We sell survey equipment to agronomists and farm contractors from a catalogue. They ask for an electric fixed-wing survey drone that covers a large farm in one flight and works from the field's edge.

1. Volume: 200 a year.
2. Payload: our survey camera, 120 × 67 × 45 mm and 420 g, looking straight down. Its lens is 62 mm across and stands 20 mm out. It has a 1/4-20 tripod thread in one long side. Other payloads up to 3 kg must fit the same place and thread.
3. Take-off mass: 15 kg at most with 3 kg aboard, which is our catapult's limit.
4. Launch: from our existing catapult. Two 8 mm crosswise pins, 211 mm apart between centres, push forward under the belly with up to 5.5 g.
5. Flight: 3.5 hours at 65 km/h with the camera, and 100 km/h for getting home against the wind.
6. Landing: in stubble or standing crop, with no strip and no piloting skill, at 6 m/s or less, with the lens unharmed. It must still land safely if main power fails.
7. After landing, a wind of 8 m/s must not drag it across the field.
8. Weather: IP54, and long hours in full sun.
9. Transport: no packed piece larger than 1,400 × 900 mm. One person puts it together with hand tools in 15 minutes.
10. Spares: whatever breaks first in a hard landing must be cheap, and the customer must be able to replace it.
11. Cost: 7,000 euros to build, with all bought parts.
12. We are a small shop in plastics, wood and light metal. We don't lay up fibre skins, and there is no budget for steel moulds.

## Design

**What the field asks of the airframe**

Three cases size the structure. The catapult gives 15 × 5.5 × 9.81 = 809 N, or 405 N a pin. I use the same 5.5 g for a pull-up in flight. Landing is the third, and it decides the layout.

A belly landing needs a strip: at a glide of 14 to 1, a 5 m hedge alone costs 70 m. Wheels catch in crop. A parachute needs neither strip nor skill. With 9 m² of drag area, 15 kg comes down at √(2 × 147 / (1.225 × 9)) = 5.2 m/s. I hang the aircraft from its belly, so that it lands on its back with lens and hatches upward. My landing case is 25 g, which means stopping in 5.2² / (2 × 245) = 55 mm.

A tail on a long boom would be one more piece to pack, and the first to hit the ground. I choose a flying wing with two elevons and two small screwed-on fins. A wing in two halves loses: half of 3.3 m is 1,650 mm, over the packing limit. So there is a centre body 1,100 mm wide and two panels of 1,100 mm. The area is 1.05 m², and at 65 km/h a full 15 kg needs a lift coefficient of 147 / (200 × 1.05) = 0.70, which a reflexed section can give.

The propeller goes in front. Behind the wing, about 0.55 kg of motor and propeller would sit 0.8 m further aft, and 5.2 kg of batteries would have to move 85 mm forward to balance it. The front packs already end at y = 126, where the nose is closing down, so there is no room.

**Skins without a laminating shop**

Laid-up carbon skins 0.4 mm thick would weigh about 1.3 kg. ABS sheet of 0.8 mm weighs 2.1 m² × 0.8 mm × 1,050 kg/m³ = 1.8 kg and needs more backing. But there are ten skins to an aircraft, 2,000 a year, and the cost aim can't carry that much hand lay-up. I vacuum-form ABS and trim it on the router. Thin ABS buckles on its own, so rigid foam is poured into the panels, and 6 mm glass-faced XPS is bonded inside the centre shells.

Bought carbon carries the bending. Each panel's net lift at 5.5 g is taken as 170 N, 466 mm outside the joint: 79 N·m. The 19.9 × 16 mm joiner has a section modulus of 450 mm³, so it sees 175 MPa. It reaches 150 mm into the centre spar. A 6 mm steel pin 89 mm behind it takes the twist. A printed box ties the joiner's socket to the panel's spar, ribs and skins, so that the moment passes through broad bonds.

Walls, ribs and trays are laser-cut birch plywood, and most are tabbed or slotted so that they locate each other. Curved frames, hatches and fittings are printed in PA12, which needs no tooling at 200 a year. Ribs on the battery trays and camera deck run straight to the back, where the ground pushes.

**Power and steering**

Four 14.8 V, 20 Ah packs hold 1,184 Wh. I keep 237 Wh of it for the climb and as a reserve. Over 3.5 hours the other 947 Wh give 270 W, about 15 W of it for electronics. At a drive efficiency of 0.65 and 18 m/s, 9.2 N of thrust remains. With the camera aboard the aircraft must therefore glide at 14 to 1. The motor gives 0.9 N·m at 7,200 rpm, 680 W, against some 220 W at the shaft in cruise. Its three blades swing freely and fold aft in the airstream when it stops, which should keep them clear of the ground.

At 100 km/h a fully deflected elevon needs about 473 Pa × 0.032 m² × 0.051 m × 0.3 = 0.23 N·m. The servo's rated 0.35 N·m becomes 0.41 through its 17 mm arm and the 20 mm horn. The same servo type drives latch and release, so the catalogue carries one spare.

**Letting the parachute out, and letting it go**

The lid's seal pushes with 24 N and a sprung plunger with 7 N. By their levers about the rear hinge, the catch holds 22 N, and about 3 N more from the weight of lid and canopy. With friction of 0.3 on a 17 mm arm the latch needs 0.13 N·m, against 0.35 rated. Once free, the plunger lifts the lid's nose and the airstream throws it open.

The bridle's two legs hang on a steel lever, whose tail is held by a bronze pin with at most a fifth of the pull. The aluminium fork round it sits on two carbon cross beams, so the opening shock can't turn it. After touchdown a servo draws the pin. In 8 m/s of wind a full canopy pulls 353 N, which puts about 70 N on the pin. At a dry friction of 0.45, both where the lever presses and in the fork's bores, that takes some 64 N to draw. The 12 mm crank gives 29 N rated and 88 N peak. That is enough for one short pull, but not at the rated load.

Tub, frame and hood make one closed well, so rain and soil stay out of the hull while the aircraft lies open on its back. A small reserve pack feeds latch, release and avionics through diodes.

**Leads, building and service**

The packs plug into sockets in the inner walls, whose leads run to copper bars under a screwed cover. The heavy leads stay forward, away from the autopilot behind the left packs. The motor controller lies on a finned plate that is also the nose's hatch, and slack loops let it come out. Elevon leads part at a plug in the wing joint, with 0.4 mm of play so that it carries no load. Each airspeed sensor has one hose to its probe and one to a port in the belly.

The plywood frame is slotted together round the spar, with fork, hood and camera deck already inside. It goes into the lined lower shell, then boom and wiring, then the upper shell. Motor, avionics, camera, parachute and packs enter through openings and can all be reached again. Panels are built in their lower skins and foamed in the jig.

**Check against the brief**

- *Camera and thread:* met for the camera, which hangs on four rubber dampers with its lens 10 mm above the window's middle. The same mount with 3 kg on it is to be tested.
- *Mass:* missed. I aimed at 11.45 kg with the camera and count about 13.1 kg, still to be weighed. With 3 kg aboard that is 15.7 kg, so the catapult's limit leaves 2.3 kg of payload. The ABS skins and the foam behind them are the main reason. This stays open: 0.7 kg must come out, or the buyer must agree to fewer packs. Until then, payloads above 2.3 kg fly without the two front packs, which sit beside the camera bay, so the balance holds: 15.7 − 2.6 = 13.1 kg. That halves the energy. On two packs the autopilot holds the motor to 45 A, so that each gives no more than 90 / 4 = 22.5 A, as with all four. That is 45 × 14.8 = 666 W, against 270 W in cruise; the climb and 100 km/h on it are to be tested.
- *Catapult:* met for the fit. Two 3 mm stainless hooks, 211 mm apart, have 9 mm throats for the 8 mm pins. The 405 N acts 39.5 mm below the middle of a hook's four M4 screws, so the most loaded one presses on the 4 mm plywood with 291 N. That is 291 / (4 × 4) = 18 MPa, which birch plywood bears; the hold is to be tested.
- *3.5 hours:* to be tested, since it needs the 14 to 1 glide. That cruise alone would empty packs of 16 Ah, with nothing left for the climb; 20 Ah leave 1,184 − 947 = 237 Wh. Each pack holds sixteen 5 Ah cells of 21.3 × 71 mm and 72 g. Eight abreast in two layers, they take 170 × 71 × 43 mm of the 176 × 76 × 44 mm case, and their 1,152 g leave 148 g of the pack's 1,300 g for case, protection and leads. In height only 44 − 42.6 = 1.4 mm is left for both walls, so the case is still to be settled with the packs' maker.
- *100 km/h:* to be tested. The blades' 12 inch pitch advances 132 km/h at 7,200 rpm; 10 inches would reach 110 km/h, with little thrust left. The autopilot holds the motor to 90 A, since a fifth more pitch could draw 90 × 1.2 = 108 A through a 100 A fuse and controller; what the steeper blades cost in climb and cruise is to be measured.
- *Landing speed:* not shown. The 5.2 m/s at 15 kg takes 9 m² of drag area from 7.5 m² of cloth; a plain round canopy at 0.8 gives 6 m² and 6.3 m/s. The maker must prove the 9 m², or the canopy must grow. Baked ground that stops it in less than 55 mm exceeds my load case, so the back needs a crushable pad, not modelled yet; to be tested, as is the canopy's opening shock, which I take as 5.5 g.
- *Lens and landing attitude:* to be tested. I expect it within 3° of level, on its back.
- *Main power failure:* covered by the reserve pack; to be tested.
- *Wind drag:* to be tested, since the release relies on peak torque; a greased pin with friction under 29 / (2 × 70) = 0.2 would avoid that.
- *IP54 and sun:* to be tested. Soft foam tape seals the hatches, and each battery hatch needs eight screws to squeeze it evenly. That makes battery changes slow.
- *Packing:* met, against 1,400 × 900 mm. The longest piece is a panel with its joiner, 1,262 mm; the centre body is 1,100 × 778 mm.
- *15 minutes:* to be tested. Panels slide on and are locked by one knob and one screw each. The fins add four screws, the battery hatches sixteen.
- *Cheap breakage:* nylon screws hold the fins and one end of each lock link, and should shear first; to be tested. But the tips rise 42 + 6.5 = 49 mm and the back 48, so a tip can strike first; it needs a screwed-on bumper, which isn't drawn.
- *Cost:* not costed; a priced parts list must show 7,000 euros before release. Formed skins, stock carbon tube, laser-cut plywood and one servo type serve it.
- *200 a year, no lay-up of skins, no steel moulds:* met by the same choices, except that the shop's hours for 2,000 skins a year have yet to be counted.

design.py (build123d, millimetres) builds the pieces and their assembly, and ends with product, the parts list, where each made piece names the folder of its shop programs. Its other words: bodies: what moves as one, the first standing still; joins: how the copies of a body hold; joints: a tree, each at 0 in the pose drawn; after: joints that move first; holds_by: the pair that keeps a setting, or hand, or load; lifted: off the floor for this move; stops: copies that meet at the end of a range; loops: pins that close a linkage; followers: pushed along until they touch; springs: their two ends; cables: drawn only; order: each copy with the way it comes from, and how far; show: about six seconds of the product at work; stands: false if it is held, hung or bolted down; comes_out: pulls right out; yearly: how many are made in a year; spec: the ratings, loads, sizes and flows of such a product; drives: what moves each axis; tools: tool points with their payload; balances: it walks, flies, swims or balances. Part 1 of 5:

FILE: design.py
"""An electric flying wing for field survey.

x runs to the right tip, y forward and z up. Sizes count from the datum on the chord plane, 6 mm behind the balance point.
Skins and most of what follows their shape have the datum as their origin.
"""
import math
from bisect import bisect
from functools import cache
from itertools import pairwise

from build123d import *


# ---- Outer shape
HEIGHT = 205  # datum above the fins' lowest points
ROOT, TIP, DIHEDRAL = 550, 1650, 2.2
SEAM = 0.2  # each side of the wing joint
# x, leading edge, trailing edge, height above and depth below the chord plane
BODY = [(0, 226, -345, 48, 72), (100, 220, -341, 46, 69), (200, 207, -328, 42, 61), (300, 186, -305, 36, 48),
        (400, 158, -271, 29, 33), (470, 139, -239, 26, 24), (520, 125, -213, 24, 20.5), (ROOT, 116, -206, 23, 19.5)]
PANEL_NOSE = [BODY[-1][:2], (800, 42), (1050, -32), (1250, -92), (1400, -146), (1500, -191), (1580, -234), (TIP, -276)]
TIP_TAIL, TIP_TOP, TIP_BELLY = -377, 6.5, 5.5
FOIL = {1: (-0.45, 0.333), -1: (0.5, 0.455)}  # fullness aft and peak of the upper and lower curve, which give the reflex
SKIN, EDGE = 0.8, 0.6
GLUE = 0.15
RIM = GLUE / 2  # half the bond line between two skins
INSIDE = SKIN + GLUE
PLAY = 0.2  # in a slot for plywood
NOSE_INSIDE = SKIN + RIM  # forming thins the centre shells most at the nose
LAP, STRIP_T = 12, 0.3  # the strip that joins the skins inside the leading edge
LINING_T, LINING_NOSE = 6, (165, 110, 85)  # the core inside the centre shells, and its front edge at the inner wall, outer wall and end rib

# ---- Centre frame
PLY_THIN, PLY_MID, PLY_THICK = 3, 4, 6
SPAR_Y, SPAR_Z, SPAR_D, SOCKET_D, JOINER_D, JOINER_REACH = -46, 3, 24, 22, 20, 150
JOINER_PLAY, JOINER_BORE, JOINER_NOSE = 0.1, 16, (12, 12, 10)  # the nose's tip, taper and spigot
INNER_X, OUTER_X = 102, 330.5
BAY = INNER_X - PLY_MID / 2  # half the width of the middle bays
SIDE_BAY = (INNER_X + PLY_MID / 2, OUTER_X - PLY_THIN / 2)
END_RIB_X, ROOT_RIB_X = ROOT - SEAM - PLY_THICK / 2, ROOT + SEAM + PLY_THICK / 2
BULKHEAD_Y, BULKHEAD_TAB_Z, REAR_WEB_Y, REAR_WEB_LAP, WALL_END = 140, -5, -245, -10, -255
TAB, TRAY_TAB, TENON, RIB_NOTCH = 30, 56, 24, 12
PACK, PACK_X, PACK_YS, TRAY_Z = (176, 76, 44), 218, (8, 88), 20.5
TRAY_WINDOW, TRAY_WINDOW_PITCH = (39, 20), (47, 36)  # four each side of the tray's rib
STRAP_W, STRAP_T, STRAP_XS = 25, 1.5, ((-62, 34), (-34, 62))  # staggered from pack to pack
SHELF_Y, SHELF_W, SHELF_Z = -96, 64, 14.5
CAMERA_Y, DECK_W, DECK_Z, DECK_TAB_Y = 92, 84, 36, 70
XT90, XT90_L, XT90_X, XT90_YS, XT90_Z = (21, 10.5), 30, 128, (-8, 104), -32.5  # under the packs, in the hatch's opening
DOWEL_AT, DOWEL_D, DOWEL_PLAY, DOWEL_L, DOWEL_OUT, DOWEL_NOSE = (-135, -1), 6, 0.05, 28, 20, (2, 7)
DOWEL_BUSH, DOWEL_MOUTH, DOWEL_BOND = 10, 8.4, 0.1
ROOT_PLUG_AT, ROOT_PLUG, ROOT_PLUG_PLAY = (55, 2), (23, 9), 0.4
LOOM_Y, LOOM_Z = -208, -8
HOOK_T, HOOK_Y, HOOK_W, HOOK_TIP, HOOK_THROAT = 3, 66, 36, -88, -75
HOOK_BOLT_ZS, HOOK_WINDOW = (-52, -19), (20, 20)
HOOK_BOLTS = [(HOOK_Y + y, z) for z in HOOK_BOLT_ZS for y in (-11, 11)]

# ---- Panels and elevons
ELEVON_X, HINGE_Y, HORN_X = (936, 1572), (-207, -322), 1230
ELEVON_END_GAP, HINGE_GAP = 2.2, {1: 3.5, -1: 0.6}  # each side of the hinge line, in the upper and lower skin
ELEVON_THROW = 25
TAPE_W, TAPE_T = 18, 0.25
RIBS = {2: (ROOT + JOINER_REACH + 2, PLY_MID), 3: (ELEVON_X[0] - 1.8, PLY_THIN), 4: (1165, PLY_THIN),
        5: (1390, PLY_THIN), 6: (ELEVON_X[1] + 1.8, PLY_THIN)}  # station and thickness
POUR_HOLES, LEAD_SLEEVE = {3: 8, 4: 6, 5: 4}, 7  # the foam's way through the ribs behind the spar, and the servo lead's way through the foam
WEB_FROM, WEB_TO = (ROOT_RIB_X + 3.5, 13), (ELEVON_X[1] - 0.2, -288)  # the panel's spar
CAP_W, CAP_T, LIFT_X = 8, 1, 1016
BOX_WALL, BOX_SLEEVE, BOX_BLOCK = 2, 1.2, 14  # ties the joiner to the spar
HORN_W, HORN_R, HORN_SCREWS_Y, HORN_PITCH = 6, 20, -18.5, 10
ROD_D, ROD_BEND, ROD_X = 2.5, 3.75, 6.5
SERVO, SERVO_AXIS, SERVO_LUGS = (30, 10, 30), 7, (-10.5, 26.5)
ARM_R, CRANK_R, ARM_Z, ARM_T = 17, 12, 1.5, 3  # the arm's outer and inner hole, its height and thickness
SERVO_FRAME_DEPTH, WELL_T, WELL_HOLE = 4.6, 1.2, 4
SERVO_AHEAD, SERVO_ABOVE = 104, 6.8  # from the hinge line
LOCK_Y, LOCK_PITCH, LOCK_W, LOCK_T, LOCK_BLOCK = -26, 24, 8, 1, (12, 20)

# ---- Fins
FIN_X, FIN_T, FIN_ROUND, FIN_NOSE = 1644.5, 4, 1.5, -282
FIN_SHOULDER = [(-420, 37), (-465, 21), (-490, 2), (-505, -22)]
FIN_HEEL, FIN_SOLE = (-581, -192), (-508, -HEIGHT)
FIN_TOE = [(-476, -198), (-450, -182), (-418, -151), (-391, -117)]
FIN_SCREWS = [(-305, 28), (-362, 29)]
BRACKET_Y, BRACKET_Z, BRACKET_FOOT_Z, BRACKET_T, BRACKET_W = (-369, -290), 23, 33.5, 5, 15
BRACKET_SCREWS, TIP_BLOCK_W = [(1632.5, -302), (1632.5, -335)], 25

# ---- Boom and propeller, along the thrust line from the leading edge
DOWNTHRUST, BOOM_Z, BOOM_D, BOOM_BLEND = 3, -4, 56, 24
TUBE_D, TUBE_WALL, TUBE_FROM, TUBE_TO = 50, 1.5, -92, 92
NOTCH_Y = 200  # where the tube leaves the shells
COWL_FROM, COWL_TO, COWL_ROUND, COWL_WALL, COWL_SCREWS = 78, 145, 8, 1.5, 85
COWL_ANGLES = (60, 180, 300)
OUTLET_ANGLES, OUTLET_AT, OUTLET = (136, 158, 180, 202, 224), 107, (20, 7)  # for the motor's cooling air, underneath
MOUNT_FROM, MOUNT_FACE, MOUNT_PLATE, MOUNT_BORE = 78, 94, 5, 38
SEAT_D, SEAT_LEAD, SEAT_PLAY = 47.4, (48.4, 1.4), 0.05  # the tube's bored mouth
MOUNT_ANGLES, MOUNT_SCREWS, MOUNT_SUNK = (0, 120, 240), 83, 0.1
O_RING, GROOVE_AT, GROOVE_D, GROOVE_W = (44, 1.5), 89, 45, 2  # a fifth of squeeze, ahead of all screw holes
MOTOR_D, MOTOR_L, MOTOR_PCD, CAN_PCD, SHAFT_D, WIRE_R, WIRE_HOLE = 50, 46, 30, 22, 6, 13.5, 9
CAN_SCREW_D, CAN_SCREW_L, CAN_SCREW_PITCH = 2.5, 20, 0.45  # four hold the adapter on the can
HEAVY_D, WIRE_ANGLES, INLET_D, INLET_AT = 7, (90, 180, 270), 25, -60  # the motor's leads and their way into the boom
BEARING_D, BEARING_W, BEARING_AT = 13, 5, (0.5, 35)
ADAPTER_FROM, ADAPTER_D, ADAPTER_TO, BOSS_D, STUD_D, STUD_TO = MOUNT_FACE + MOTOR_L, 30, 165, 16, 8, 207
HUB_FROM, HUB_T, HUB_R, HUB_ARM, HUB_SLOT, HUB_SLOT_FROM, HUB_BRIDGE = 172, 12, 27, 14, 8.1, 14, 2
HUB_BORE, HUB_LEAD, DRIVE_PIN_R, DRIVE_PIN_ANGLE, DRIVE_PIN_DEPTH = 8.1, 0.4, 6.1, 0, 6
PIVOT_R, PIVOT_Z, BLADE_FOLD = 22, 5, 83.8
# radius, chord, thickness, twist, and how far the chord's middle leads and stands forward
BLADE = [(28, 7, 6, 30, 0, 0), (40, 15, 5.6, 25, 0, 3), (55, 25, 4.8, 22, 0, 5), (75, 31, 4.2, 21, 0, 5), (100, 32, 3.7, 21, 1, 5),
         (130, 28, 3, 19.5, 2, 4), (160, 20, 2.2, 17.5, 3, 2), (178, 11, 1.5, 16, 2, 0), (189, 3, 0.8, 15, 0, -1)]

# ---- Fittings on the skin
CAP_AT, CAP_D, CAP_H, CAP_ROUND = (123, -95), 24, 7, 3
CAP_WALL, CAP_HOLE = 2, 18
PROBE_TIP, PROBE_D = (274, 224, -18), 6
PROBE_DROOP, PROBE_L, PROBE_BORE, BARB_D, BARB_L = 18, 60, 3, 4.5, 6  # it looks down into the upwash
STATIC_AT, STATIC_FLANGE, STATIC_CHAMFER, STATIC_L, STATIC_BORE = (315, -175), (14, 1), 0.6, 12, 1.8  # in the belly, where the air runs at the flight speed

# ---- Belly hatches
HATCH_T, HATCH_GAP, HATCH_CORNER, RIB_T = 1.6, 0.4, 4, 2
SEAL, SEAL_FLOOR, CAMERA_FLOOR, FRAME_DEPTH = 4, 4.4, 4.3, 7.2
EARS, EAR_SCREW_X, EAR_RIM = (214, 18), 102.5, 3.5  # an ear takes a screw in the middle of each long side of the battery hatch; the frame's rim round it clears the walls
# middle, opening, ledge, bonding rim and the lip that stiffens the hatch; the screws lie outside the seal
BATTERY_HATCH = dict(at=(PACK_X, 0.5), size=(188, 261), ledge=(6, 13), rim=7, lip=8, ears=EARS,
                     screws=[(x, y) for x in (-88, 0, 88) for y in (-139, 139)] + [(x, 0) for x in (-EAR_SCREW_X, EAR_SCREW_X)])
CAMERA_HATCH = dict(at=(0, 93.5), size=(158, 72), ledge=(13, 5), rim=7, lip=14, screws=[(x, y) for x in (-87.5, 87.5) for y in (-27, 27)])
CHUTE_HATCH = dict(at=(0, -66.5), size=(164, 222), ledge=(6, 5), rim=7, screws=[])
SILL_W, LID_FLOOR = 157, 4.55  # the sill parts the lid from the camera hatch, flush with the belly
REBATE_MOUTH = (177, 10)  # the camera hatch's rebate is open toward the sill, and its walls end square, 1.7 thick
SIDE_LIP = 18  # along the battery hatch's long sides
VENT_AT, VENT_HOLE, VENT_D = (0, -270), 6, 14
WINDOW_D, WINDOW_T = 55, 2
SWITCH_AT, SWITCH_D, SWITCH_DEPTH, DATA_DEPTH = (235, -178), 20, 18, 12  # the data socket has the same hole on the left
SINK_Y, SINK, SINK_BASE, SINK_FINS, FIN_PITCH, SINK_FIN, SINK_DEPTH = 163.3, (138, 38), 2, 14, 8, (2, 24, 8), 0.8
SINK_OPENING, SINK_SEAL, SINK_SCREW_X, SINK_RIM, SINK_ROUND, SINK_SEAT_DEPTH, SINK_NOTCH_Z = (112, 31), (3, 2), 64, 3, 3, 9, -44
KEY_AT = (86, BULKHEAD_Y + (PLY_THICK + XT90[1]) / 2)

# ---- Parachute bay
TUB_FRONT, TUB_STEP, TUB_REAR, TUB_FOOT, TUB_LOW, TUB_HIGH = -31, -59, -179, -36, -12, 18
TUB_WALL, TUB_DRAFT, TUB_CORNER, TUB_ROUND, COLLAR = 1, 3, 12, 6, 3
HOOD_X, HOOD_TOP, HOOD_FRONT, HOOD_SHOULDER, HOOD_ROUND = 76, 11, 47, -46, 4  # the room inside the hood
HOOD_T, HOOD_FACE, HOOD_FOOT, HOOD_COLLAR = 1.2, 1.5, 4, (18, 12)  # its wall, front wall, foot, and collars for the cross beams
HEAD_Y, HEAD_T, WEB_FOOT = 22.5, 3, -53  # the plates for the servos, and the webs that tie them to the cross beams
LEAD_HOLE, LEAD_HOLES, LEAD_BOSS = 6, [(-18, -29), (-18, -18)], 3  # in its right wall, for the leads of latch and release
DUCT_AT, DUCT_BORE, DUCT_WALL, DUCT_L = (-12, 7), 4, 1.5, 24  # under its roof, it takes the latch's lead past the release lever's swing
LID_OPEN, LID_RIB, LID_RIB_IN, CROSS_RIB_Y, CROSS_RIB = 165, 14, 3.7, -13.5, (3, 21)
KNUCKLE_X, KNUCKLE_AFT, KNUCKLE_OUT, KNUCKLE_R, KNUCKLE_W, CLEVIS_T, KNUCKLE_PIN = 50, 4.5, 3.8, 3.4, 6, 4, (3, 14)
PILOT, PILOT_AT = (74, 126), (38.8, -109.5)
FOLDS_AT, FOLD_L, FOLD_R, FOLD_RUNS, FOLD_DEPTHS = (49, -29), 36, 6, 9, (3, 12)  # the pilot chute's bridle, stowed ahead of its pocket
KICKER_AT, KICKER_SEAT, KICKER_D, KICKER_FOOT, KICKER_SPIGOT, KICKER_GUIDE, KICKER_STROKE = (14, -21.5), -69, 4, (9, 3), (5.5, 17), 20, 20
SPRING_WIRE, SPRING_D, SPRING_TURNS, SPRING_FREE, SPRING_L = 0.6, 7.2, 18, 50, 18
LATCH_AT, LATCH_TURN, CATCH_SEAT = (-25, HEAD_Y - SERVO[1] / 2, -48), 90, -57.5

# ---- Line release
# The bridle's rear leg leaves the fork by the throat and its front leg by the fairlead; they meet at y = 41, 305 mm from the balance point.
# With the canopy out that point lies at y = 11, or at 25 with the full payload, and the falling wing's drag, a tenth to a sixth of the weight, acts at y = -106.
# The wing comes down on its back, between 3 degrees tail-down with the camera and 2 nose-down with the full payload; the hub would lead from 6.5 nose-down.
RISER_Y, RISER_Z, CORD_D, LOOP, LOOP_BEND, BRIDLE_LEGS = 15.5, -47, 2, (7.3, 27), 1.3, (270, 300)  # stowed, the riser runs aft at RISER_Z
FAIRLEAD_AT, FAIRLEAD_D, TUNNEL_Z, TUNNEL_ROUND = (39, -61), 6, -53.5, 3
BEAM_Y, BEAM_ZS, BEAM_D, BEAM_BORE = 37, (-44, 0), 14, 10
FORK_T, FORK_SLOT, FORK_FLARE, FORK_WALL, FORK_WEB, FORK_PIN, GUIDE_X = 18, 11.5, 2.5, 2.5, 9.5, 5, 21
THROAT_Z, THROAT_W = -61.5, 5
LEVER_AT, LEVER_T, LEVER_R, LEVER_HORN, LEVER_TIP, LEVER_SWING, KEEPER_R = (RISER_Y + 7, -41), 5, 5, 12, 5.5, 70, 15
LEVER_SPACER = (8, 5.2, 3)
PIN_D, PIN_PLAY, PIN_Y, PIN_Z, PIN_TIP_X, PIN_EYE_X, PIN_TAPER, PIN_HEAD, PIN_FLAT = 5, 0.05, 13, 0, -12, 27, (2.6, 4), (8, 10), 2
BUSH_D, BUSH_BORE, BUSH_L, LINK_T = 3.5, 2.6, 1.7, 1.5
RELEASE_AT, RELEASE_TURN = (59.5, HEAD_Y - SERVO[1] / 2, PIN_Z - PIN_FLAT - BUSH_L - ARM_T - ARM_Z), 90

# ---- Payload and electrics
CAMERA, CAMERA_TOP, LENS, TRIPOD_HEAD = (120, 67, 45), 14, (62, 20), (18, 2)
CRADLE_T, CRADLE_W, CRADLE_DROP, PEG_HOLE = 1.5, 154, 38, 7
DAMPER_H, DAMPER_STUD, DAMPER_PITCH, RAIL_X, RAIL = 15, 6, 44, 70, (14, 56, 3)
KNOB, KNOB_STEM, KNOB_THREAD = (14, 12), (8, 48), (4, 8)  # the cradle's screws: across and long
# Fore and aft the camera has 10 mm of room. The catapult's 5.5 g move it 2 mm, onto its buffers; they stop the full payload within 4 mm.
BUFFER, BUFFER_X, BUFFER_Z = (12, 10.1, 8), 40, -14
BAR_X, BAR_W, BAR_T, BAR_YS, BAR_END, SHORT_BAR, STUD_L, FUSE_PITCH, FUSE_T = 18, 15, 2, (69, 91, 113), 8, 24, 12, 30, 0.8
BASE_T, BASE_FLOOR, BASE_RIM, COVER, COVER_T, COVER_SCREWS = 3, 1.4, 1.5, (119, 66.5), 1.5, [(0, sum(ys) / 2) for ys in pairwise(BAR_YS)]
LUG_T, LUG_REACH, LUG_BARREL, FEED_FUSE, FEED_FUSE_AT = 1, 8, (7, 11), (10, 22, 8), (46, 65)
ESC, ESC_SOCKETS = (60, 30, 14), {-1: (-11, -3.7, 3.7, 11), 1: (0,)}
BOARD, BOARD_CORNER, BOARD_HOLES, BOARD_X, SPACER_H = (84, 58, 1.6), 3, (76, 50), 176, 5
PORTS = {"right elevon": (-28, -23), "left elevon": (-18, -23), "latch": (-8, -23), "release": (2, -23), "loom": (14, -23), "avionics": (27, -23),
         "camera": (35, -14), "reserve": (-36, 10), "supply": (36, 0), "monitor": (-38, -12)}  # the sockets on the board


# ---- The wing's surface
def faired(rows, column, x, ends=(None, None)):
    """A smooth curve through one column of a table; ends gives its slope at the first and last row."""
    xs, vs = [r[0] for r in rows], [r[column] for r in rows]

    def slope(i):
        if i in (0, len(xs) - 1):
            j, given = (1, ends[0]) if i == 0 else (i - 1, ends[1])
            return (vs[j] - vs[i]) / (xs[j] - xs[i]) if given is None else given
        p, q = xs[i] - xs[i - 1], xs[i + 1] - xs[i]
        return ((vs[i] - vs[i - 1]) / p * q + (vs[i + 1] - vs[i]) / q * p) / (p + q)

    k = min(max(bisect(xs, x) - 1, 0), len(xs) - 2)
    h = xs[k + 1] - xs[k]
    t = (x - xs[k]) / h
    return (1 - t) ** 2 * ((1 + 2 * t) * vs[k] + t * h * slope(k)) + t * t * ((3 - 2 * t) * vs[k + 1] + (t - 1) * h * slope(k + 1))


def steps(a, b, n):
    return [a + (b - a) * k / n for k in range(n + 1)]


def crossing(f, a, b):
    """Where f changes its sign between a and b."""
    first = f(a) > 0
    for _ in range(28):
        middle = (a + b) / 2
        a, b = (middle, b) if (f(middle) > 0) == first else (a, middle)
    return middle


def along(start, end, x):
    """y on the straight line between two points."""
    return start[1] + (end[1] - start[1]) * (x - start[0]) / (end[0] - start[0])


@cache
def station(x):
    """Leading edge, trailing edge, height, depth and rise of the section at x."""
    x = abs(x)
    if x <= ROOT:
        return *(faired(BODY, column, x, (0, 0.1 if column == 2 else None)) for column in (1, 2, 3, 4)), 0
    tapered = (along((ROOT, a), (TIP, b), x) for a, b in zip(BODY[-1][2:], (TIP_TAIL, TIP_TOP, TIP_BELLY)))
    return faired(PANEL_NOSE, 1, x), *tapered, (x - ROOT) * math.tan(math.radians(DIHEDRAL))


def foil(x, w, side):
    """y and z of the upper (side 1) or lower (-1) outer face; w squared is the share of the chord."""
    nose, tail, top, belly, rise = station(x)
    u, (fullness, peak) = w * w, FOIL[side]
    crest = (top if side > 0 else belly) - RIM - EDGE * peak
    return nose + (tail - nose) * u, rise + side * (RIM + crest * w * (1 - u) * (1 + fullness * u) / peak + EDGE * u)


def skin_point(x, w, side, depth=0, width=0):
    """y and z at a depth under the outer face, for a rib of that width."""
    y, z = foil(x, w, side)
    if not depth:
        return y, z
    span = Vector(0.2, *(b - a for a, b in zip(foil(x - 0.1, w, side), foil(x + 0.1, w, side))))
    chord = Vector(0, *(b - a for a, b in zip(foil(x, w - 1e-4, side), foil(x, w + 1e-4, side))))
    nx, ny, nz = span.cross(chord).normalized() * side
    inward = (depth + abs(nx) * width / 2) / (ny * ny + nz * nz)
    return y + ny * inward, z + nz * inward


def share(x, y):
    nose, tail = station(x)[:2]
    return math.sqrt(max(nose - y, 0) / (nose - tail))


def skin_z(x, y, side, depth=0):
    """Height of the face that lies at a depth under the skin."""
    aim = y
    for _ in range(8 if depth else 1):
        at, z = skin_point(x, share(x, aim), side, depth)
        aim += y - at
    return z


def on_skin(x, y, side, depth=0):
    """The plane that touches the skin there; its z points out."""
    dx, dy = skin_z(x + 1, y, side) - skin_z(x - 1, y, side), skin_z(x, y + 1, side) - skin_z(x, y - 1, side)
    return Plane((x, y, skin_z(x, y, side)), (2, 0, dx), Vector(-dx, -dy, 2) * side).offset(-depth)


def spline(points):
    return Edge.make_spline([Vector(p) for p in points], parameters=list(range(len(points))))


def closed(*edges):
    """A wire of these curves, with straight lines between them; a point stands for a corner."""
    ends = [(e @ 0, e @ 1) if isinstance(e, Edge) else (Vector(e), Vector(e)) for e in edges]
    lines = [Edge.make_line(a[1], b[0]) for a, b in zip(ends, ends[1:] + ends[:1])]
    return Wire([e for pair in zip(edges, lines) for e in pair if isinstance(e, Edge)])


def skin_section(x, side, hollow):
    _, tail, _, _, rise = station(x)
    outer = spline([(x, *skin_point(x, w, side)) for w in steps(0, 1, 16)])
    foot = (x, tail, rise + side * RIM)
    if not hollow:
        return closed(outer, foot)
    lands = [crossing(lambda w: side * (skin_point(x, w, side, SKIN)[1] - foot[2]) - 1e-4, 0.5, end) for end in (1, 0)]
    return closed(outer, foot, spline([(x, *skin_point(x, w, side, SKIN)) for w in steps(*lands, 16)]))


@cache
def body_half(side, hollow=True):
    return Solid.make_loft([skin_section(x, side, hollow) for x in steps(SEAM - ROOT, ROOT - SEAM, 44)])


@cache
def panel_half(side, hollow=True):
    return Solid.make_loft([skin_section(x, side, hollow) for x in steps(ROOT + SEAM, TIP, 22)])


def layer(side, start, end, width, outer, inner, count=10, points=12):
    """A band from start to end between two depths under the skin; with outer None, all outside the inner depth."""
    def section(x):
        ys = steps(along(start, end, x) - width / 2, along(start, end, x) + width / 2, points)
        face = spline([(x, y, skin_z(x, y, side, inner)) for y in ys])
        if outer is None:
            return closed(face, (x, ys[-1], side * 120), (x, ys[0], side * 120))
        return closed(face, spline([(x, y, skin_z(x, y, side, outer)) for y in ys[::-1]]))
    return Solid.make_loft([section(x) for x in steps(start[0], end[0], count)])


def inner_curves(x, tail, thickness=0, depth=INSIDE, front=None):
    """The lower and the upper face at a depth under the skins, from the nose or from y = front back to y = tail."""
    def curve(side):
        def point(w):
            return skin_point(x, w, side, depth, thickness)
        first = crossing(lambda w: side * (point(w)[1] - station(x)[4]) - 1, 0, 0.5)
        if front is not None:
            first = crossing(lambda w: point(w)[0] - front, first, 1)
        return [point(w) for w in steps(first, crossing(lambda w: point(w)[0] - tail, first, 1), 14)]
    return curve(-1), curve(1)


def rib_wire(x, thickness, tail, **more):
    """The room inside the skins at x, with y across and z up."""
    lower, upper = inner_curves(x, tail, thickness, **more)
    return closed(spline(lower[::-1]), spline(upper))


def lap_y(x):
    """Where the joining strip in the leading edge ends."""
    return foil(x, crossing(lambda w: math.dist(foil(x, w, 1), foil(x, 0, 1)) - LAP, 0, 0.6), 1)[0]


def rib_behind_strip(x, thickness, tail):
    return rib_wire(x, thickness, tail, front=lap_y(x + thickness / 2) - PLAY)


def rib_tail(x, high=4):
    """Where a rib ends: there it is that high."""
    nose, tail = station(x)[:2]
    return crossing(lambda y: skin_z(x, y, 1, INSIDE) - skin_z(x, y, -1, INSIDE) - high, (nose + tail) / 2, tail + 2)


def web_face(start, end, thickness, depth=INSIDE, count=14):
    """The outline of an upright web between two points of the plan, measured from start."""
    a, run = Vector(start), Vector(end) - Vector(start)
    across = Vector(-run.Y, run.X).normalized() * (thickness / 2)

    def edge(side, shares):
        spots = [(f, [a + run * f + across * k for k in (-1, 1)]) for f in shares]
        return spline([(run.length * f, side * min(side * skin_z(p.X, p.Y, side, depth) for p in faces)) for f, faces in spots])
    return Face(closed(edge(-1, steps(0, 1, count)), edge(1, steps(1, 0, count))))


def web_plane(start, end):
    run = (Vector(end) - Vector(start)).normalized()
    return Plane(Vector(start), run, run.cross(Vector(0, 0, 1)))


def hinge_y(x, ahead=0):
    return along(*zip(ELEVON_X, HINGE_Y), x) + ahead


# ---- Places
DATUM = Location((0, 0, HEIGHT))
BOOM = Plane((0, BODY[0][1], BOOM_Z), *(Vector(v).rotate(Axis.X, -DOWNTHRUST) for v in ((0, 0, 1), (0, 1, 0))))
HINGE_ENDS = [Vector(x, hinge_y(x), skin_z(x, hinge_y(x), -1) - TAPE_T / 2) for x in ELEVON_X]
HINGE_WAY = (HINGE_ENDS[1] - HINGE_ENDS[0]).normalized()
HINGE = Plane(HINGE_ENDS[0] + HINGE_WAY * ((HORN_X + 3 - ELEVON_X[0]) / HINGE_WAY.X), HINGE_WAY, HINGE_WAY.cross(Vector(0, 0, 1).cross(HINGE_WAY)))
SWEEP = math.degrees(math.atan2(HINGE_WAY.Y, HINGE_WAY.X))


def above_hinge(ahead, side, depth=0):
    """Height of a skin over the hinge line, in the horn's plane."""
    def gap(h):
        p = HINGE.from_local_coords((0, ahead, h))
        return p.Z - skin_z(p.X, p.Y, side, depth)
    return crossing(gap, -20, 30)


HORN_SLOPE = math.degrees(math.atan2(above_hinge(HORN_SCREWS_Y + 5, 1) - above_hinge(HORN_SCREWS_Y - 5, 1), 10))
HORN_HOLES = [Pos(0, HORN_SCREWS_Y, above_hinge(HORN_SCREWS_Y, 1) + 0.05) * Rot(HORN_SLOPE, 0, 0) * Pos(0, y) for y in (-HORN_PITCH / 2, HORN_PITCH / 2)]
ELEVON_SERVO = HINGE.location * Plane((-ARM_Z - ARM_T / 2, SERVO_AHEAD, SERVO_ABOVE), (0, 1, 0), (1, 0, 0)).location
SERVO_LEAD = ELEVON_SERVO * Pos(8, 0, -SERVO[2])
ROD_FALL = HORN_R - ARM_R + SERVO_ABOVE
ROD_L = math.hypot(SERVO_AHEAD, ROD_FALL)
ROD = HINGE.location * Plane((0, SERVO_AHEAD, SERVO_ABOVE - ARM_R), (1, 0, 0), (0, ROD_FALL, -SERVO_AHEAD)).location
HORN_EYE = HINGE.location * Plane((0, 0, -HORN_R), (0, 1, 0), (1, 0, 0)).location
SERVO_HATCH = dict(at=tuple(HINGE.from_local_coords((-15, SERVO_AHEAD + 8, 0)))[:2], turn=SWEEP, size=(42, 48), ledge=(9, 3), rim=4,
                   screws=[(x, y) for x in (-25.5, 25.5) for y in (-14, 14)])
LATCH_SERVO, RELEASE_SERVO = Plane(LATCH_AT, (-1, 0, 0), (0, 0, -1)).location, Pos(RELEASE_AT) * Rot(0, 0, 180)
CRANK = RELEASE_SERVO * Rot(0, 0, -RELEASE_TURN / 2)
CRANK_EYE = (CRANK * Pos(0, CRANK_R, ARM_Z + ARM_T)).position
PIN_EYE = Vector(PIN_EYE_X, PIN_Y, PIN_Z - PIN_FLAT)
LINK_WAY = CRANK_EYE - PIN_EYE + Vector(0, 0, BUSH_L)
LID_Y, LID_NOSE, FRAMES_MEET = (hatch["at"][1] + k * (hatch["size"][1] / 2 + hatch["ledge"][1]) for hatch, k in ((CHUTE_HATCH, -1), (CHUTE_HATCH, 1), (CAMERA_HATCH, -1)))
LID_HINGE = (LID_Y - KNUCKLE_AFT, skin_z(0, LID_Y - KNUCKLE_AFT, -1) - KNUCKLE_OUT)
CLEVIS_W = KNUCKLE_W + 2 * (PLAY + CLEVIS_T)
HUB = BOOM.location * Pos(0, 0, HUB_FROM)
PIVOTS = [HUB * Rot(0, 0, a) * Pos(PIVOT_R, 0, PIVOT_Z) for a in (0, 120, 240)]
MOTOR = BOOM.location * Pos(0, 0, MOUNT_FACE)
SINK_PLANE = on_skin(0, SINK_Y, -1, SINK_DEPTH)
SINK_SCREWS = [Pos(x, 0) for x in (-SINK_SCREW_X, SINK_SCREW_X)]
WINDOW_PLANE = on_skin(0, CAMERA_Y, -1, HATCH_T + 0.6)
LOCK_ENDS = [ROOT + k * (LOCK_PITCH + LOCK_W) / 2 for k in (-1, 1)]
LOCK = Plane((ROOT, LOCK_Y, max(skin_z(x, LOCK_Y, 1) for x in LOCK_ENDS)), (1, 0, 0),
             (0, skin_z(ROOT, LOCK_Y - 1, 1) - skin_z(ROOT, LOCK_Y + 1, 1), 2)).location
LOCK_HOLES = [LOCK * Pos(k * LOCK_PITCH / 2, 0) for k in (-1, 1)]
DOWN = Rot(180, 0, 0)
PROBE = Pos(PROBE_TIP) * Rot(-90 - PROBE_DROOP, 0, 0)
STATIC_PORT = on_skin(*STATIC_AT, -1, -0.05).location
COWL_HOLES = [Rot(0, 0, a) * Pos(BOOM_D / 2, 0, COWL_SCREWS) * Rot(0, 90, 0) for a in COWL_ANGLES]
MOUNT_HOLES = [Rot(0, 0, a) * Pos(TUBE_D / 2 - MOUNT_SUNK, 0, MOUNT_SCREWS) * Rot(0, 90, 0) for a in MOUNT_ANGLES]
WIRE_WAYS = [Rot(0, 0, a) * Pos(WIRE_R, 0) for a in WIRE_ANGLES]
INLET = Pos(0, -TUBE_D / 2, INLET_AT) * Rot(90, 0, 0)
SPAR_WEB = (WEB_FROM, WEB_TO)
HINGE_WEB = [(x, hinge_y(x, HINGE_GAP[1] + 1.7)) for x in (ELEVON_X[0], ELEVON_X[1])]
ELEVON_SPAN = (ELEVON_X[0] + ELEVON_END_GAP, ELEVON_X[1] - ELEVON_END_GAP)
ELEVON_WEB = [(x, hinge_y(x, -HINGE_GAP[1] - 1.7)) for x in (ELEVON_SPAN[0] + 0.4, ELEVON_SPAN[1] - 0.4)]
ELEVON_RIBS = [[(x, station(x)[1] + 20), (x, hinge_y(x, -HINGE_GAP[1] - 3.6))] for x in (ELEVON_SPAN[0] + 1.6, ELEVON_SPAN[1] - 1.6)]


def rib_at(x):
    return Plane.YZ.offset(x).location


def opposite(place, even="X"):
    """The left-hand place of a piece that is even along its own axis of that name, or that was mirrored along x."""
    plane = Plane(place)
    origin, x, z = (Vector(-v.X, v.Y, v.Z) for v in (plane.origin, plane.x_dir, plane.z_dir))
    return Plane(origin, -x if even == "X" else x, -z if even == "Z" else z).location


def mirrored(part):
    with BuildPart() as left:
        mirror(part, about=Plane.YZ)
    return left.part


# ---- Hatches
def hatch_place(hatch):
    return Location(hatch["at"], hatch.get("turn", 0))


def hatch_outline(hatch, ledge=1, more=0):
    """The opening, with that share of its ledge and so much more all round."""
    with BuildSketch() as outline:
        with Locations(hatch_place(hatch)):
            sizes = [size + 2 * (ledge * wide + more) for size, wide in zip(hatch["size"], hatch["ledge"])]
            RectangleRounded(*sizes, HATCH_CORNER + ledge * min(hatch["ledge"]) + more)
            if ledge and "ears" in hatch:
                margin = min(more, EAR_RIM)
                RectangleRounded(*(size + 2 * margin for size in hatch["ears"]), HATCH_CORNER + margin)
    return outline.sketch


def hatch_layer(hatch, outer, inner, side=-1):
    """The belly round a hatch, or the back above it, between two depths."""
    (x, y), lean = hatch["at"], math.tan(math.radians(hatch.get("turn", 0)))
    long, wide = (size / 2 + ledge + hatch["rim"] + 1 for size, ledge in zip(hatch["size"], hatch["ledge"]))
    long += wide * abs(lean) + (EAR_RIM if "ears" in hatch else 0)
    return layer(side, (x - long, y - long * lean), (x + long, y + long * lean), 2 * wide, outer, inner)


def hatch_screws(hatch, depth=0):
    spots = [(hatch_place(hatch) * Pos(spot)).position for spot in hatch["screws"]]
    return [on_skin(p.X, p.Y, -1, depth).location for p in spots]


def hatch_frame(hatch, floor=SEAL_FLOOR, depth=FRAME_DEPTH, plan=None):
    """A ring bonded inside the belly, with bosses for M3 inserts and a rebate for the hatch, which may have a plan of its own."""
    with BuildPart() as rebate:
        extrude(plan or hatch_outline(hatch), amount=100, both=True)
        add(hatch_layer(hatch, None, floor), mode=Mode.INTERSECT)
    with BuildPart() as frame:
        extrude(hatch_outline(hatch, 1, hatch["rim"]), amount=100, both=True)
        add(hatch_layer(hatch, INSIDE, depth), mode=Mode.INTERSECT)
        add(rebate.part, mode=Mode.SUBTRACT)
        extrude(hatch_outline(hatch, 0), amount=100, both=True, mode=Mode.SUBTRACT)
        if hatch["screws"]:
            with Locations(*hatch_screws(hatch, HATCH_T + 0.05)):
                Cylinder(4, 6.2, align=UNDER)
                Cylinder(2, 5.2, align=UNDER, mode=Mode.SUBTRACT)
    return frame.part


def hatch_ribs(hatch, plan, depth):
    """Stands on the inside of a hatch."""
    with BuildPart() as ribs:
        extrude(plan, amount=100, both=True)
        add(hatch_layer(hatch, HATCH_T / 2, depth), mode=Mode.INTERSECT)
    return ribs.part


def hatch_lip(hatch):
    with BuildSketch() as lip:
        add(hatch_outline(hatch, 0, -0.5))
        add(hatch_outline(hatch, 0, -0.5 - RIB_T), mode=Mode.SUBTRACT)
    return lip.sketch


def hatch_cover(hatch):
    with BuildPart() as cover:
        extrude(hatch_outline(hatch, 1, -HATCH_GAP), amount=100, both=True)
        add(hatch_layer(hatch, 0, HATCH_T), mode=Mode.INTERSECT)
        if "lip" in hatch:
            add(hatch_ribs(hatch, hatch_lip(hatch), hatch["lip"]))
        if hatch["screws"]:
            with Locations(*hatch_screws(hatch)):
                Cylinder(1.7, 8, mode=Mode.SUBTRACT)
    return cover.part


def hatch_seal(hatch):
    """Foam tape on the hatch, drawn free: the frame's ledge squeezes it by 30 %, at the camera by 33 % and on the lid by 26 %."""
    with BuildPart() as seal:
        extrude(hatch_outline(hatch, 0, 0.2 + SEAL), amount=100, both=True)
        extrude(hatch_outline(hatch, 0, 0.2), amount=100, both=True, mode=Mode.SUBTRACT)
        add(hatch_layer(hatch, HATCH_T, HATCH_T + SEAL), mode=Mode.INTERSECT)
    return seal.part


def sealant(middle, size, piece):
    """A bead on the inside of the belly, round a piece that passes through it."""
    x, y = middle
    with BuildPart() as bead:
        add(layer(-1, (x - size[0] / 2, y), (x + size[0] / 2, y), size[1], SKIN, SKIN + 3, 3, 6))
        add(piece, mode=Mode.SUBTRACT)
    return bead.part


def laid_flat(part, plane):
    """A piece of the belly with its own origin on that plane."""
    with BuildPart() as laid:
        add(plane.to_local_coords(part))
    return laid.part


OVER, UNDER = (Align.CENTER, Align.CENTER, Align.MIN), (Align.CENTER, Align.CENTER, Align.MAX)
BATTERY_PLANE, LID_PLANE = (on_skin(*hatch["at"], -1) for hatch in (BATTERY_HATCH, CHUTE_HATCH))


@cache
def make_right_battery_frame():
    return laid_flat(hatch_frame(BATTERY_HATCH), BATTERY_PLANE)


def make_left_battery_frame():
    return mirrored(make_right_battery_frame())


@cache
def make_right_battery_hatch():
    wide, long = BATTERY_HATCH["size"]
    with BuildSketch() as sides:
        with Locations(BATTERY_HATCH["at"]), GridLocations(wide - 1.4 - RIB_T, 0, 2, 1):
            Rectangle(RIB_T - 0.2, long - 12)
    with BuildPart() as hatch:
        add([hatch_cover(BATTERY_HATCH), hatch_ribs(BATTERY_HATCH, sides.sketch, SIDE_LIP)])
    return laid_flat(hatch.part, BATTERY_PLANE)


def make_left_battery_hatch():
    return mirrored(make_right_battery_hatch())


def make_camera_frame():
    with BuildSketch() as rebate:
        add(hatch_outline(CAMERA_HATCH))
        with Locations((0, FRAMES_MEET)):
            Rectangle(*REBATE_MOUTH)
    with BuildPart() as frame:
        add(hatch_frame(CAMERA_HATCH, CAMERA_FLOOR, plan=rebate.sketch))
        split(bisect_by=Plane.XZ.offset(-FRAMES_MEET - GLUE), keep=Keep.BOTTOM)
        split(bisect_by=Plane.XZ.offset(GLUE + PLY_THICK / 2 - BULKHEAD_Y), keep=Keep.TOP)
    return frame.part


def make_camera_hatch():
    with BuildPart() as hatch:
        add(hatch_cover(CAMERA_HATCH))
        with Locations(WINDOW_PLANE.location * Pos(0, 0, 1)):
            Cylinder(WINDOW_D / 2 + 3, WINDOW_T + 1, align=UNDER)
        with Locations(WINDOW_PLANE.location):
            Cylinder(WINDOW_D / 2 + 1, 5, align=UNDER, mode=Mode.SUBTRACT)
            Cylinder(WINDOW_D / 2 - 4, 10, mode=Mode.SUBTRACT)
    return hatch.part


# ---- Skins
def boom_notch():
    with BuildSketch() as notch:
        with Locations((0, NOTCH_Y)):
            RectangleRounded(TUBE_D + 2, 45, 8, align=(Align.CENTER, Align.MIN))
    return notch.sketch


def upper_shell_cuts():
    with BuildSketch() as cuts:
        with Locations(CAP_AT):
            Circle(CAP_HOLE / 2)
        with Locations(tuple(LOCK_HOLES[0].position)[:2]):
            Circle(2.5)
        mirror(about=Plane.YZ)
        add(boom_notch())
    return cuts.sketch


def lower_shell_cuts():
    with BuildSketch() as cuts:
        add(hatch_outline(BATTERY_HATCH))
        with Locations((SIDE_BAY[0] + HOOK_T / 2, HOOK_Y)):
            SlotOverall(HOOK_W + 4, HOOK_T + 1, rotation=90)
        with Locations((KNUCKLE_X, LID_Y)):
            RectangleRounded(CLEVIS_W + 2, 2 * (KNUCKLE_AFT + KNUCKLE_R + 1), 2)
        with Locations(SWITCH_AT):
            Circle(SWITCH_D / 2 + 0.5)
        with Locations(STATIC_AT):
            Circle(PROBE_D / 2 + 0.5)
        mirror(about=Plane.YZ)
        add([hatch_outline(CAMERA_HATCH), hatch_outline(CHUTE_HATCH), boom_notch()])
        with Locations((0, FRAMES_MEET)):
            Rectangle(SILL_W + 2 * PLAY, 20)
        with Locations((0, SINK_PLANE.origin.Y)):
            RectangleRounded(SINK[0] + 1.6, SINK[1] * abs(SINK_PLANE.y_dir.Y) + 1.6, SINK_ROUND)
        with Locations(KEY_AT):
            RectangleRounded(XT90[0] + 2, XT90[1] + 2, 2)
        with Locations(VENT_AT):
            Circle(VENT_HOLE / 2)
    return cuts.sketch


def make_upper_shell():
    with BuildPart() as shell:
        add(body_half(1))
        extrude(upper_shell_cuts(), amount=100, both=True, mode=Mode.SUBTRACT)
    return shell.part


def make_lower_shell():
    with BuildPart() as shell:
        add(body_half(-1))
        extrude(lower_shell_cuts(), amount=100, both=True, mode=Mode.SUBTRACT)
        with Locations(PROBE, opposite(PROBE)):
            Hole(PROBE_D / 2 + 0.1, PROBE_L)
    return shell.part


@cache
def joining_strip(start, end, bed):
    """Glass tape, bonded into the lower skin's nose; the upper skin lands on it"""
    def section(x):
        (low, high), (inner_low, inner_high) = (inner_curves(x, lap_y(x), depth=depth) for depth in (bed, bed + STRIP_T))
        return Plane.YZ.offset(x) * closed(spline(low[::-1]), spline(high), spline(inner_high[::-1]), spline(inner_low))
    with BuildPart() as strip:
        add(Solid.make_loft([section(x) for x in steps(start, end, 22)]))
        with Locations(PROBE):
            Hole(PROBE_D / 2 + 0.1, PROBE_L)
    return strip.part


BODY_STRIP = (TUBE_D / 2 + 3, END_RIB_X - PLY_THICK / 2 - PLAY, NOSE_INSIDE)
PANEL_STRIP = (ROOT_RIB_X + PLY_THICK / 2 + PLAY, TIP - TIP_BLOCK_W - PLAY, INSIDE + GLUE)


def aft_of_hinge(span, ahead):
    with BuildSketch() as area:
        Polygon(*((x, station(x)[1] - 10) for x in span), *((x, hinge_y(x, ahead)) for x in span[::-1]), align=None)
    return area.sketch


def panel_cuts(side):
    with BuildSketch() as cuts:
        add(aft_of_hinge(ELEVON_X, HINGE_GAP[side]))
        fillet(cuts.vertices(), 1.6)
        if side > 0:
            with Locations(tuple(LOCK_HOLES[1].position)[:2]):
                Circle(2.5)
        else:
            add(hatch_outline(SERVO_HATCH))
            with Locations(*BRACKET_SCREWS):
                Circle(2)
    return cuts.sketch


def horn_holes(side):
    """Where the horn's screws pass the elevon's skin."""
    depth = SKIN / 2 if side > 0 else above_hinge(HORN_SCREWS_Y, 1) - above_hinge(HORN_SCREWS_Y, -1, SKIN / 2)
    with BuildSketch() as holes:
        with Locations(*(tuple((HINGE.location * hole * Pos(0, 0, -depth)).position)[:2] for hole in HORN_HOLES)):
            Circle(1.5)
    return holes.sketch


@cache
def panel_skin(side):
    with BuildPart() as skin:
        add(panel_half(side))
        extrude(panel_cuts(side), amount=100, both=True, mode=Mode.SUBTRACT)
    return skin.part


@cache
def elevon_skin(side):
    with BuildPart() as skin:
        extrude(aft_of_hinge(ELEVON_SPAN, -HINGE_GAP[side]), amount=100, both=True)
        add(panel_half(side), mode=Mode.INTERSECT)
        extrude(horn_holes(side), amount=100, both=True, mode=Mode.SUBTRACT)
    return skin.part


def make_right_upper_skin():
    return panel_skin(1)


def make_right_lower_skin():
    return panel_skin(-1)


def make_left_upper_skin():
    return mirrored(panel_skin(1))


def make_left_lower_skin():
    return mirrored(panel_skin(-1))


def make_right_elevon_top():
    return elevon_skin(1)


def make_right_elevon_bottom():
    return elevon_skin(-1)


def make_left_elevon_top():
    return mirrored(elevon_skin(1))


def make_left_elevon_bottom():
    return mirrored(elevon_skin(-1))


def cut_holes(*holes):
    """Cuts round holes (x, y, d) and rounded windows (x, y, width, height) in the open sketch."""
    for x, y, *size in holes:
        with Locations((x, y)):
            if len(size) == 1:
                Circle(size[0] / 2, mode=Mode.SUBTRACT)
            else:
                RectangleRounded(*size, min(size) / 3, mode=Mode.SUBTRACT)


def cut_slots(*slots):
    """Cuts square slots (x, y, width, height), with their play, in the open sketch."""
    for x, y, width, height in slots:
        with Locations((x, y)):
            Rectangle(width + PLAY, height + PLAY, mode=Mode.SUBTRACT)


SHELF_SLOTS = [*((y, TRAY_Z, TRAY_TAB, PLY_THIN) for y in PACK_YS), (SHELF_Y, SHELF_Z, TAB, PLY_THIN)]
SPAR_HOLE = (SPAR_Y, SPAR_Z, SPAR_D + 0.1)


def make_inner_wall():
    with BuildPart() as wall:
        with BuildSketch():
            add(Face(rib_behind_strip(INNER_X, PLY_MID, WALL_END)))
            cut_holes(SPAR_HOLE, *((BEAM_Y, z, BEAM_D + 0.1) for z in BEAM_ZS), *((*bolt, 4.5) for bolt in HOOK_BOLTS))
            cut_holes((-125, -21, 96, 40), (LOOM_Y, LOOM_Z, 30), (-50, -38, 36, 28), (176, -2, 34))
            cut_slots(*SHELF_SLOTS, *((y, XT90_Z, *XT90) for y in XT90_YS), (DECK_TAB_Y, DECK_Z, TAB, PLY_THIN))
            cut_slots((BULKHEAD_Y, BULKHEAD_TAB_Z, PLY_THICK, TAB), (REAR_WEB_Y, REAR_WEB_LAP + 20, PLY_THIN, 40))
        extrude(amount=PLY_MID / 2, both=True)
    return wall.part


def make_outer_wall():
    with BuildPart() as wall:
        with BuildSketch():
            add(Face(rib_behind_strip(OUTER_X, PLY_THIN, rib_tail(OUTER_X))))
            cut_holes(SPAR_HOLE, (0, -10, 44, 36), (80, -9, 76, 36), (145, -1, 22), (-108, -12, 70, 30), (-180, -6, 44, 20))
            cut_slots(*SHELF_SLOTS)
        extrude(amount=PLY_THIN / 2, both=True)
    return wall.part


def joint_rib(x, tube, pin):
    """Shuts the wing against rain at the joint; the bond of the trailing edge fills what is left behind it."""
    with BuildPart() as rib:
        with BuildSketch():
            add(Face(rib_wire(x, PLY_THICK, rib_tail(x, 2))))
            cut_holes((SPAR_Y, SPAR_Z, tube + 0.1), (*DOWEL_AT, pin + DOWEL_BOND))
            cut_slots((*ROOT_PLUG_AT, *ROOT_PLUG))
        extrude(amount=PLY_THICK / 2, both=True)
    return rib.part


def make_end_rib():
    return joint_rib(END_RIB_X, SPAR_D, DOWEL_BUSH)


BOOM_AT_BULKHEAD = BOOM_Z + (BODY[0][1] - BULKHEAD_Y) * math.tan(math.radians(DOWNTHRUST))
BULKHEAD, REAR_WEB = ([(-x, y), (x, y)] for x, y in ((BAY, BULKHEAD_Y), (SIDE_BAY[1], REAR_WEB_Y)))

def bulkhead_outline():
    """Its two feet are long enough for their bevel."""
    with BuildSketch() as outline:
        with Locations((0, 0), (0, -2)):
            add(web_face(*BULKHEAD, PLY_THICK))
        with Locations((BAY, BULKHEAD_TAB_Z)):
            Rectangle(2 * (BAY + PLY_MID), TAB)
        cut_holes((BAY, BOOM_AT_BULKHEAD, TUBE_D + 0.5), *((BAY + x, -2, 38, 36) for x in (-72, 72)))
        cut_holes(*((BAY + k * SHORT_BAR_AT[0], FRONT_LUG_Z, HEAVY_D + 5) for k in (-1, 1)))
        cut_slots((BAY, SINK_NOTCH_Z - 10, SINK[0] + 2 * SINK_RIM + 1, 20))
    return outline.sketch


def make_bulkhead():
    belly = layer(-1, *((x, BULKHEAD_Y) for x in (-INNER_X, INNER_X)), 2 * PLY_THICK, None, NOSE_INSIDE)
    with BuildPart() as bulkhead:
        extrude(bulkhead_outline(), amount=PLY_THICK / 2, both=True)
        add(web_plane(*BULKHEAD).to_local_coords(belly), mode=Mode.SUBTRACT)
    return bulkhead.part


def make_rear_web():
    middle = SIDE_BAY[1]
    with BuildPart() as web:
        with BuildSketch():
            add(web_face(*REAR_WEB, PLY_THIN))
            cut_slots(*((middle + x, REAR_WEB_LAP - 20, PLY_MID, 40) for x in (-INNER_X, INNER_X)))
            cut_holes(*((middle + x, -10, 64, 26) for x in (-42, 42)), *((middle + x, -7, 80, 18) for x in (-170, 170)))
        extrude(amount=PLY_THIN / 2, both=True)
    return web.part


SIDE_BAY_W, SIDE_BAY_X = SIDE_BAY[1] - SIDE_BAY[0], sum(SIDE_BAY) / 2
BOARD_SCREWS = [(BOARD_X + i * BOARD_HOLES[0] / 2, SHELF_Y + j * BOARD_HOLES[1] / 2) for i in (-1, 1) for j in (-1, 1)]


def make_battery_tray():
    with BuildPart() as tray:
        with BuildSketch():
            Rectangle(SIDE_BAY_W, PACK[1])
            Rectangle(SIDE_BAY_W + 2 * PLY_THIN, TRAY_TAB)
            cut_slots((0, 0, TENON, PLY_MID))
            cut_holes(*((place.position.X, place.position.Y, *TRAY_WINDOW) for place in GridLocations(*TRAY_WINDOW_PITCH, 4, 2)))
        extrude(amount=PLY_THIN / 2, both=True)
    return tray.part


TRAY_RIBS, DECK_RIB = [[(x, y) for x in SIDE_BAY] for y in PACK_YS], [(x, CAMERA_Y) for x in (-BAY, BAY)]


def landing_rib(ends, board_z, notches=()):
    """Stands on a board and reaches the back, on which the wing lands; on a tray it is notched for the straps and for the shell's lining."""
    (start, _), (end, _) = ends
    top = board_z + PLY_THIN / 2
    with BuildPart() as rib:
        with BuildSketch():
            add(web_face(*ends, PLY_MID))
            split(bisect_by=Plane.XZ.offset(-top), keep=Keep.BOTTOM)
            with Locations(((end - start) / 2, top)):
                Rectangle(TENON, 2 * PLY_THIN)
            if notches:
                cut_slots(*((x - start, top, STRAP_W + 2, 2 * STRAP_T + 2) for x in notches))
                cut_slots((0, skin_z(start + RIB_NOTCH, ends[0][1] - PLY_MID, 1, INSIDE), 2 * RIB_NOTCH, 2 * LINING_T))
        extrude(amount=PLY_MID / 2, both=True)
    return rib.part


def make_rear_tray_rib():
    return landing_rib(TRAY_RIBS[0], TRAY_Z, [PACK_X + x for x in STRAP_XS[0]])


def make_front_tray_rib():
    return landing_rib(TRAY_RIBS[1], TRAY_Z, [PACK_X + x for x in STRAP_XS[1]])


def make_deck_rib():
    return landing_rib(DECK_RIB, DECK_Z)


def make_shelf():
    with BuildPart() as shelf:
        with BuildSketch():
            Rectangle(SIDE_BAY_W, SHELF_W)
            Rectangle(SIDE_BAY_W + 2 * PLY_THIN, TAB)
            cut_holes(*((x - SIDE_BAY_X, y - SHELF_Y, 3.4) for x, y in BOARD_SCREWS), (CAP_AT[0] - SIDE_BAY_X, 0, 12))
        extrude(amount=PLY_THIN / 2, both=True)
    return shelf.part


DAMPERS = [(i * RAIL_X, CAMERA_Y + j * DAMPER_PITCH / 2) for i in (1, -1) for j in (-1, 1)]


def make_camera_deck():
    with BuildPart() as deck:
        with BuildSketch():
            with Locations((0, CAMERA_Y)):
                Rectangle(2 * BAY, DECK_W)
            with Locations((0, DECK_TAB_Y)):
                Rectangle(2 * (BAY + PLY_MID), TAB)
            cut_holes(*((*at, 3.4) for at in DAMPERS))
            cut_slots((0, CAMERA_Y, TENON, PLY_MID))
        extrude(amount=PLY_THIN / 2, both=True)
    return deck.part


def make_launch_hook():
    """The catapult's pin sits in the throat and leaves it aft."""
    top = HOOK_BOLTS[-1][1] + 8
    with BuildPart() as hook:
        with BuildSketch() as outline:
            with Locations((HOOK_Y, (top + HOOK_TIP) / 2)):
                Rectangle(HOOK_W, top - HOOK_TIP)
            fillet(outline.vertices().sort_by_distance((HOOK_Y + HOOK_W, HOOK_TIP))[0], 18)
            fillet(outline.vertices().group_by(Axis.Y)[-1], 6)
            with Locations((HOOK_Y - HOOK_W / 2, HOOK_THROAT)):
                SlotOverall(32, 9, mode=Mode.SUBTRACT)
            fillet(outline.vertices().filter_by_position(Axis.Y, HOOK_TIP, HOOK_THROAT + 5).group_by(Axis.X)[0], 2)
            cut_holes(*((*bolt, 4.5) for bolt in HOOK_BOLTS), (HOOK_Y, sum(HOOK_BOLT_ZS) / 2, *HOOK_WINDOW))
        extrude(amount=HOOK_T / 2, both=True)
    return hook.part


# ---- Linings
# Bonded inside the centre shells, they make a sandwich that buckles at 13 MPa; 5.5 g and 30 K of sun together give 8 MPa.
LINING_XS = [(-BAY + PLAY, BAY - PLAY), (SIDE_BAY[0] + PLAY, SIDE_BAY[1] - PLAY), (OUTER_X + PLY_THIN / 2 + PLAY, END_RIB_X - PLY_THICK / 2 - PLAY)]
BEFORE_WEB, BEHIND_WEB = (REAR_WEB_Y + k * (PLY_THIN / 2 + PLAY) for k in (1, -1))


def lining(side, span, rears, fronts, count=6):
    """A sheet inside a shell, whose edges run straight from end to end of its span, or with rears None along the trailing edge, where it is sanded thin."""
    def section(x):
        ys = steps(along(*zip(span, rears), x) if rears else rib_tail(x), along(*zip(span, fronts), x), 16)
        faces = [(y, skin_z(x, y, side, INSIDE), skin_z(x, y, -side, INSIDE)) for y in ys]
        return closed(spline([(x, y, z) for y, z, _ in faces]),
                      spline([(x, y, z - side * LINING_T * math.tanh(0.45 * abs(z - other) / LINING_T)) for y, z, other in faces[::-1]]))
    return Solid.make_loft([section(x) for x in steps(*span, count)])


def pierce(*holes):
    """Cuts upright holes (x, y, d) through the open part."""
    for x, y, d in holes:
        with Locations((x, y)):
            Cylinder(d / 2, 200, mode=Mode.SUBTRACT)


def make_upper_middle_lining():
    with BuildPart() as sheet:
        add(lining(1, LINING_XS[0], [BEFORE_WEB] * 2, [CAMERA_Y - PLY_MID / 2 - PLAY] * 2))
        with Locations((0, TUB_REAR, TUB_HIGH + TUB_WALL + 0.5)):
            Box(2 * TUB_X, TUB_STEP - TUB_REAR, 20, align=(Align.CENTER, Align.MIN, Align.MAX), mode=Mode.SUBTRACT)
        pierce(*((*at, 8) for at in DAMPERS[::2]))
    return sheet.part


def make_lower_middle_lining():
    with BuildPart() as sheet:
        add(lining(-1, LINING_XS[0], [BEFORE_WEB] * 2, [LID_Y - 15] * 2))
    return sheet.part


@cache
def make_upper_side_lining():
    with BuildPart() as sheet:
        add(lining(1, LINING_XS[1], [BEFORE_WEB] * 2, LINING_NOSE[:2]))
        with Locations(*((SIDE_BAY[0] + RIB_NOTCH - PLAY, y) for y in PACK_YS)):
            Box(SIDE_BAY_W, PLY_MID + 2 * PLAY, 200, align=(Align.MIN, Align.CENTER, Align.CENTER), mode=Mode.SUBTRACT)
        with Locations((OUTER_X, SHELF_Y, SHELF_Z)):
            Box(SIDE_BAY_W, SHELF_W + 1, PLY_THIN + 1, mode=Mode.SUBTRACT)
        pierce((*CAP_AT, CAP_HOLE), *((*at, 8) for at in BOARD_SCREWS))
    return sheet.part


@cache
def make_lower_side_lining():
    hatch_y = BATTERY_HATCH["at"][1] - BATTERY_HATCH["size"][1] / 2 - BATTERY_HATCH["ledge"][1] - BATTERY_HATCH["rim"]
    with BuildPart() as sheet:
        add(lining(-1, LINING_XS[1], [BEFORE_WEB] * 2, [hatch_y - PLAY] * 2))
        pierce((*SWITCH_AT, SWITCH_D + 5), (*STATIC_AT, PROBE_D + 4))
    return sheet.part


@cache
def outer_lining(side):
    with BuildPart() as sheet:
        add(lining(side, LINING_XS[2], None, LINING_NOSE[1:], 10))
        with Locations(Pos(ROOT - DOWEL_OUT - 2, *DOWEL_AT) * Rot(0, 90, 0)):
            Cylinder(DOWEL_D / 2 + 2, DOWEL_OUT, align=OVER, mode=Mode.SUBTRACT)
        if side > 0:
            with Locations(Pos(0, SPAR_Y, SPAR_Z) * Rot(0, 90, 0)):
                Cylinder(SPAR_D / 2 + 0.5, ROOT, align=OVER, mode=Mode.SUBTRACT)
            with Locations((ROOT, LOCK_Y)):
                Box(2 * LOCK_PITCH - 10, LOCK_BLOCK[0] + 2, 200, mode=Mode.SUBTRACT)
    return sheet.part


def tail_lining(side):
    with BuildPart() as sheet:
        add(lining(side, (-LINING_XS[1][1], LINING_XS[1][1]), None, [BEHIND_WEB] * 2, 16))
        with Locations(*((x, REAR_WEB_Y) for x in (-INNER_X, INNER_X))):
            Box(PLY_MID + 2 * PLAY, 2 * (REAR_WEB_Y - WALL_END + PLAY), 200, mode=Mode.SUBTRACT)
        if side < 0:
            pierce((*VENT_AT, VENT_D + 4))
    return sheet.part


# ---- Panel frame
WEB_LEAN = abs(WEB_TO[1] - WEB_FROM[1]) / (WEB_TO[0] - WEB_FROM[0])
WEB_STRETCH = math.hypot(1, WEB_LEAN)
UNDER_CAP = INSIDE + CAP_T + GLUE


def lead_way(x):
    """Where the servo lead passes a rib."""
    return station(x)[0] - 0.2 * (station(x)[0] - station(x)[1]), station(x)[4] + 1.5


def pour_hole(number):
    """Where the foam behind the spar passes a rib."""
    x = RIBS[number][0]
    if number not in POUR_HOLES:
        return -110, station(x)[4], 56, 14
    y = 0.6 * along(*SPAR_WEB, x) + 0.4 * hinge_y(x)
    return y, (skin_z(x, y, 1) + skin_z(x, y, -1)) / 2, POUR_HOLES[number]


def lead_hole(number):
    return *lead_way(RIBS[number][0]), 10 if number < 5 else 6


PANEL_LEAD = [SERVO_LEAD.position, (SERVO_LEAD * Pos(0, 0, -18)).position,
              *((x, *lead_way(x)) for x in (RIBS[4][0], RIBS[4][0] - 30, RIBS[3][0], RIBS[2][0])),
              *((ROOT + x, ROOT_PLUG_AT[0] - y, ROOT_PLUG_AT[1] + z) for x, y, z in ((70, 15, 2), (35, 3, 0.5), (12, 0, 0)))]


def make_root_rib():
    return joint_rib(ROOT_RIB_X, SOCKET_D, DOWEL_D)
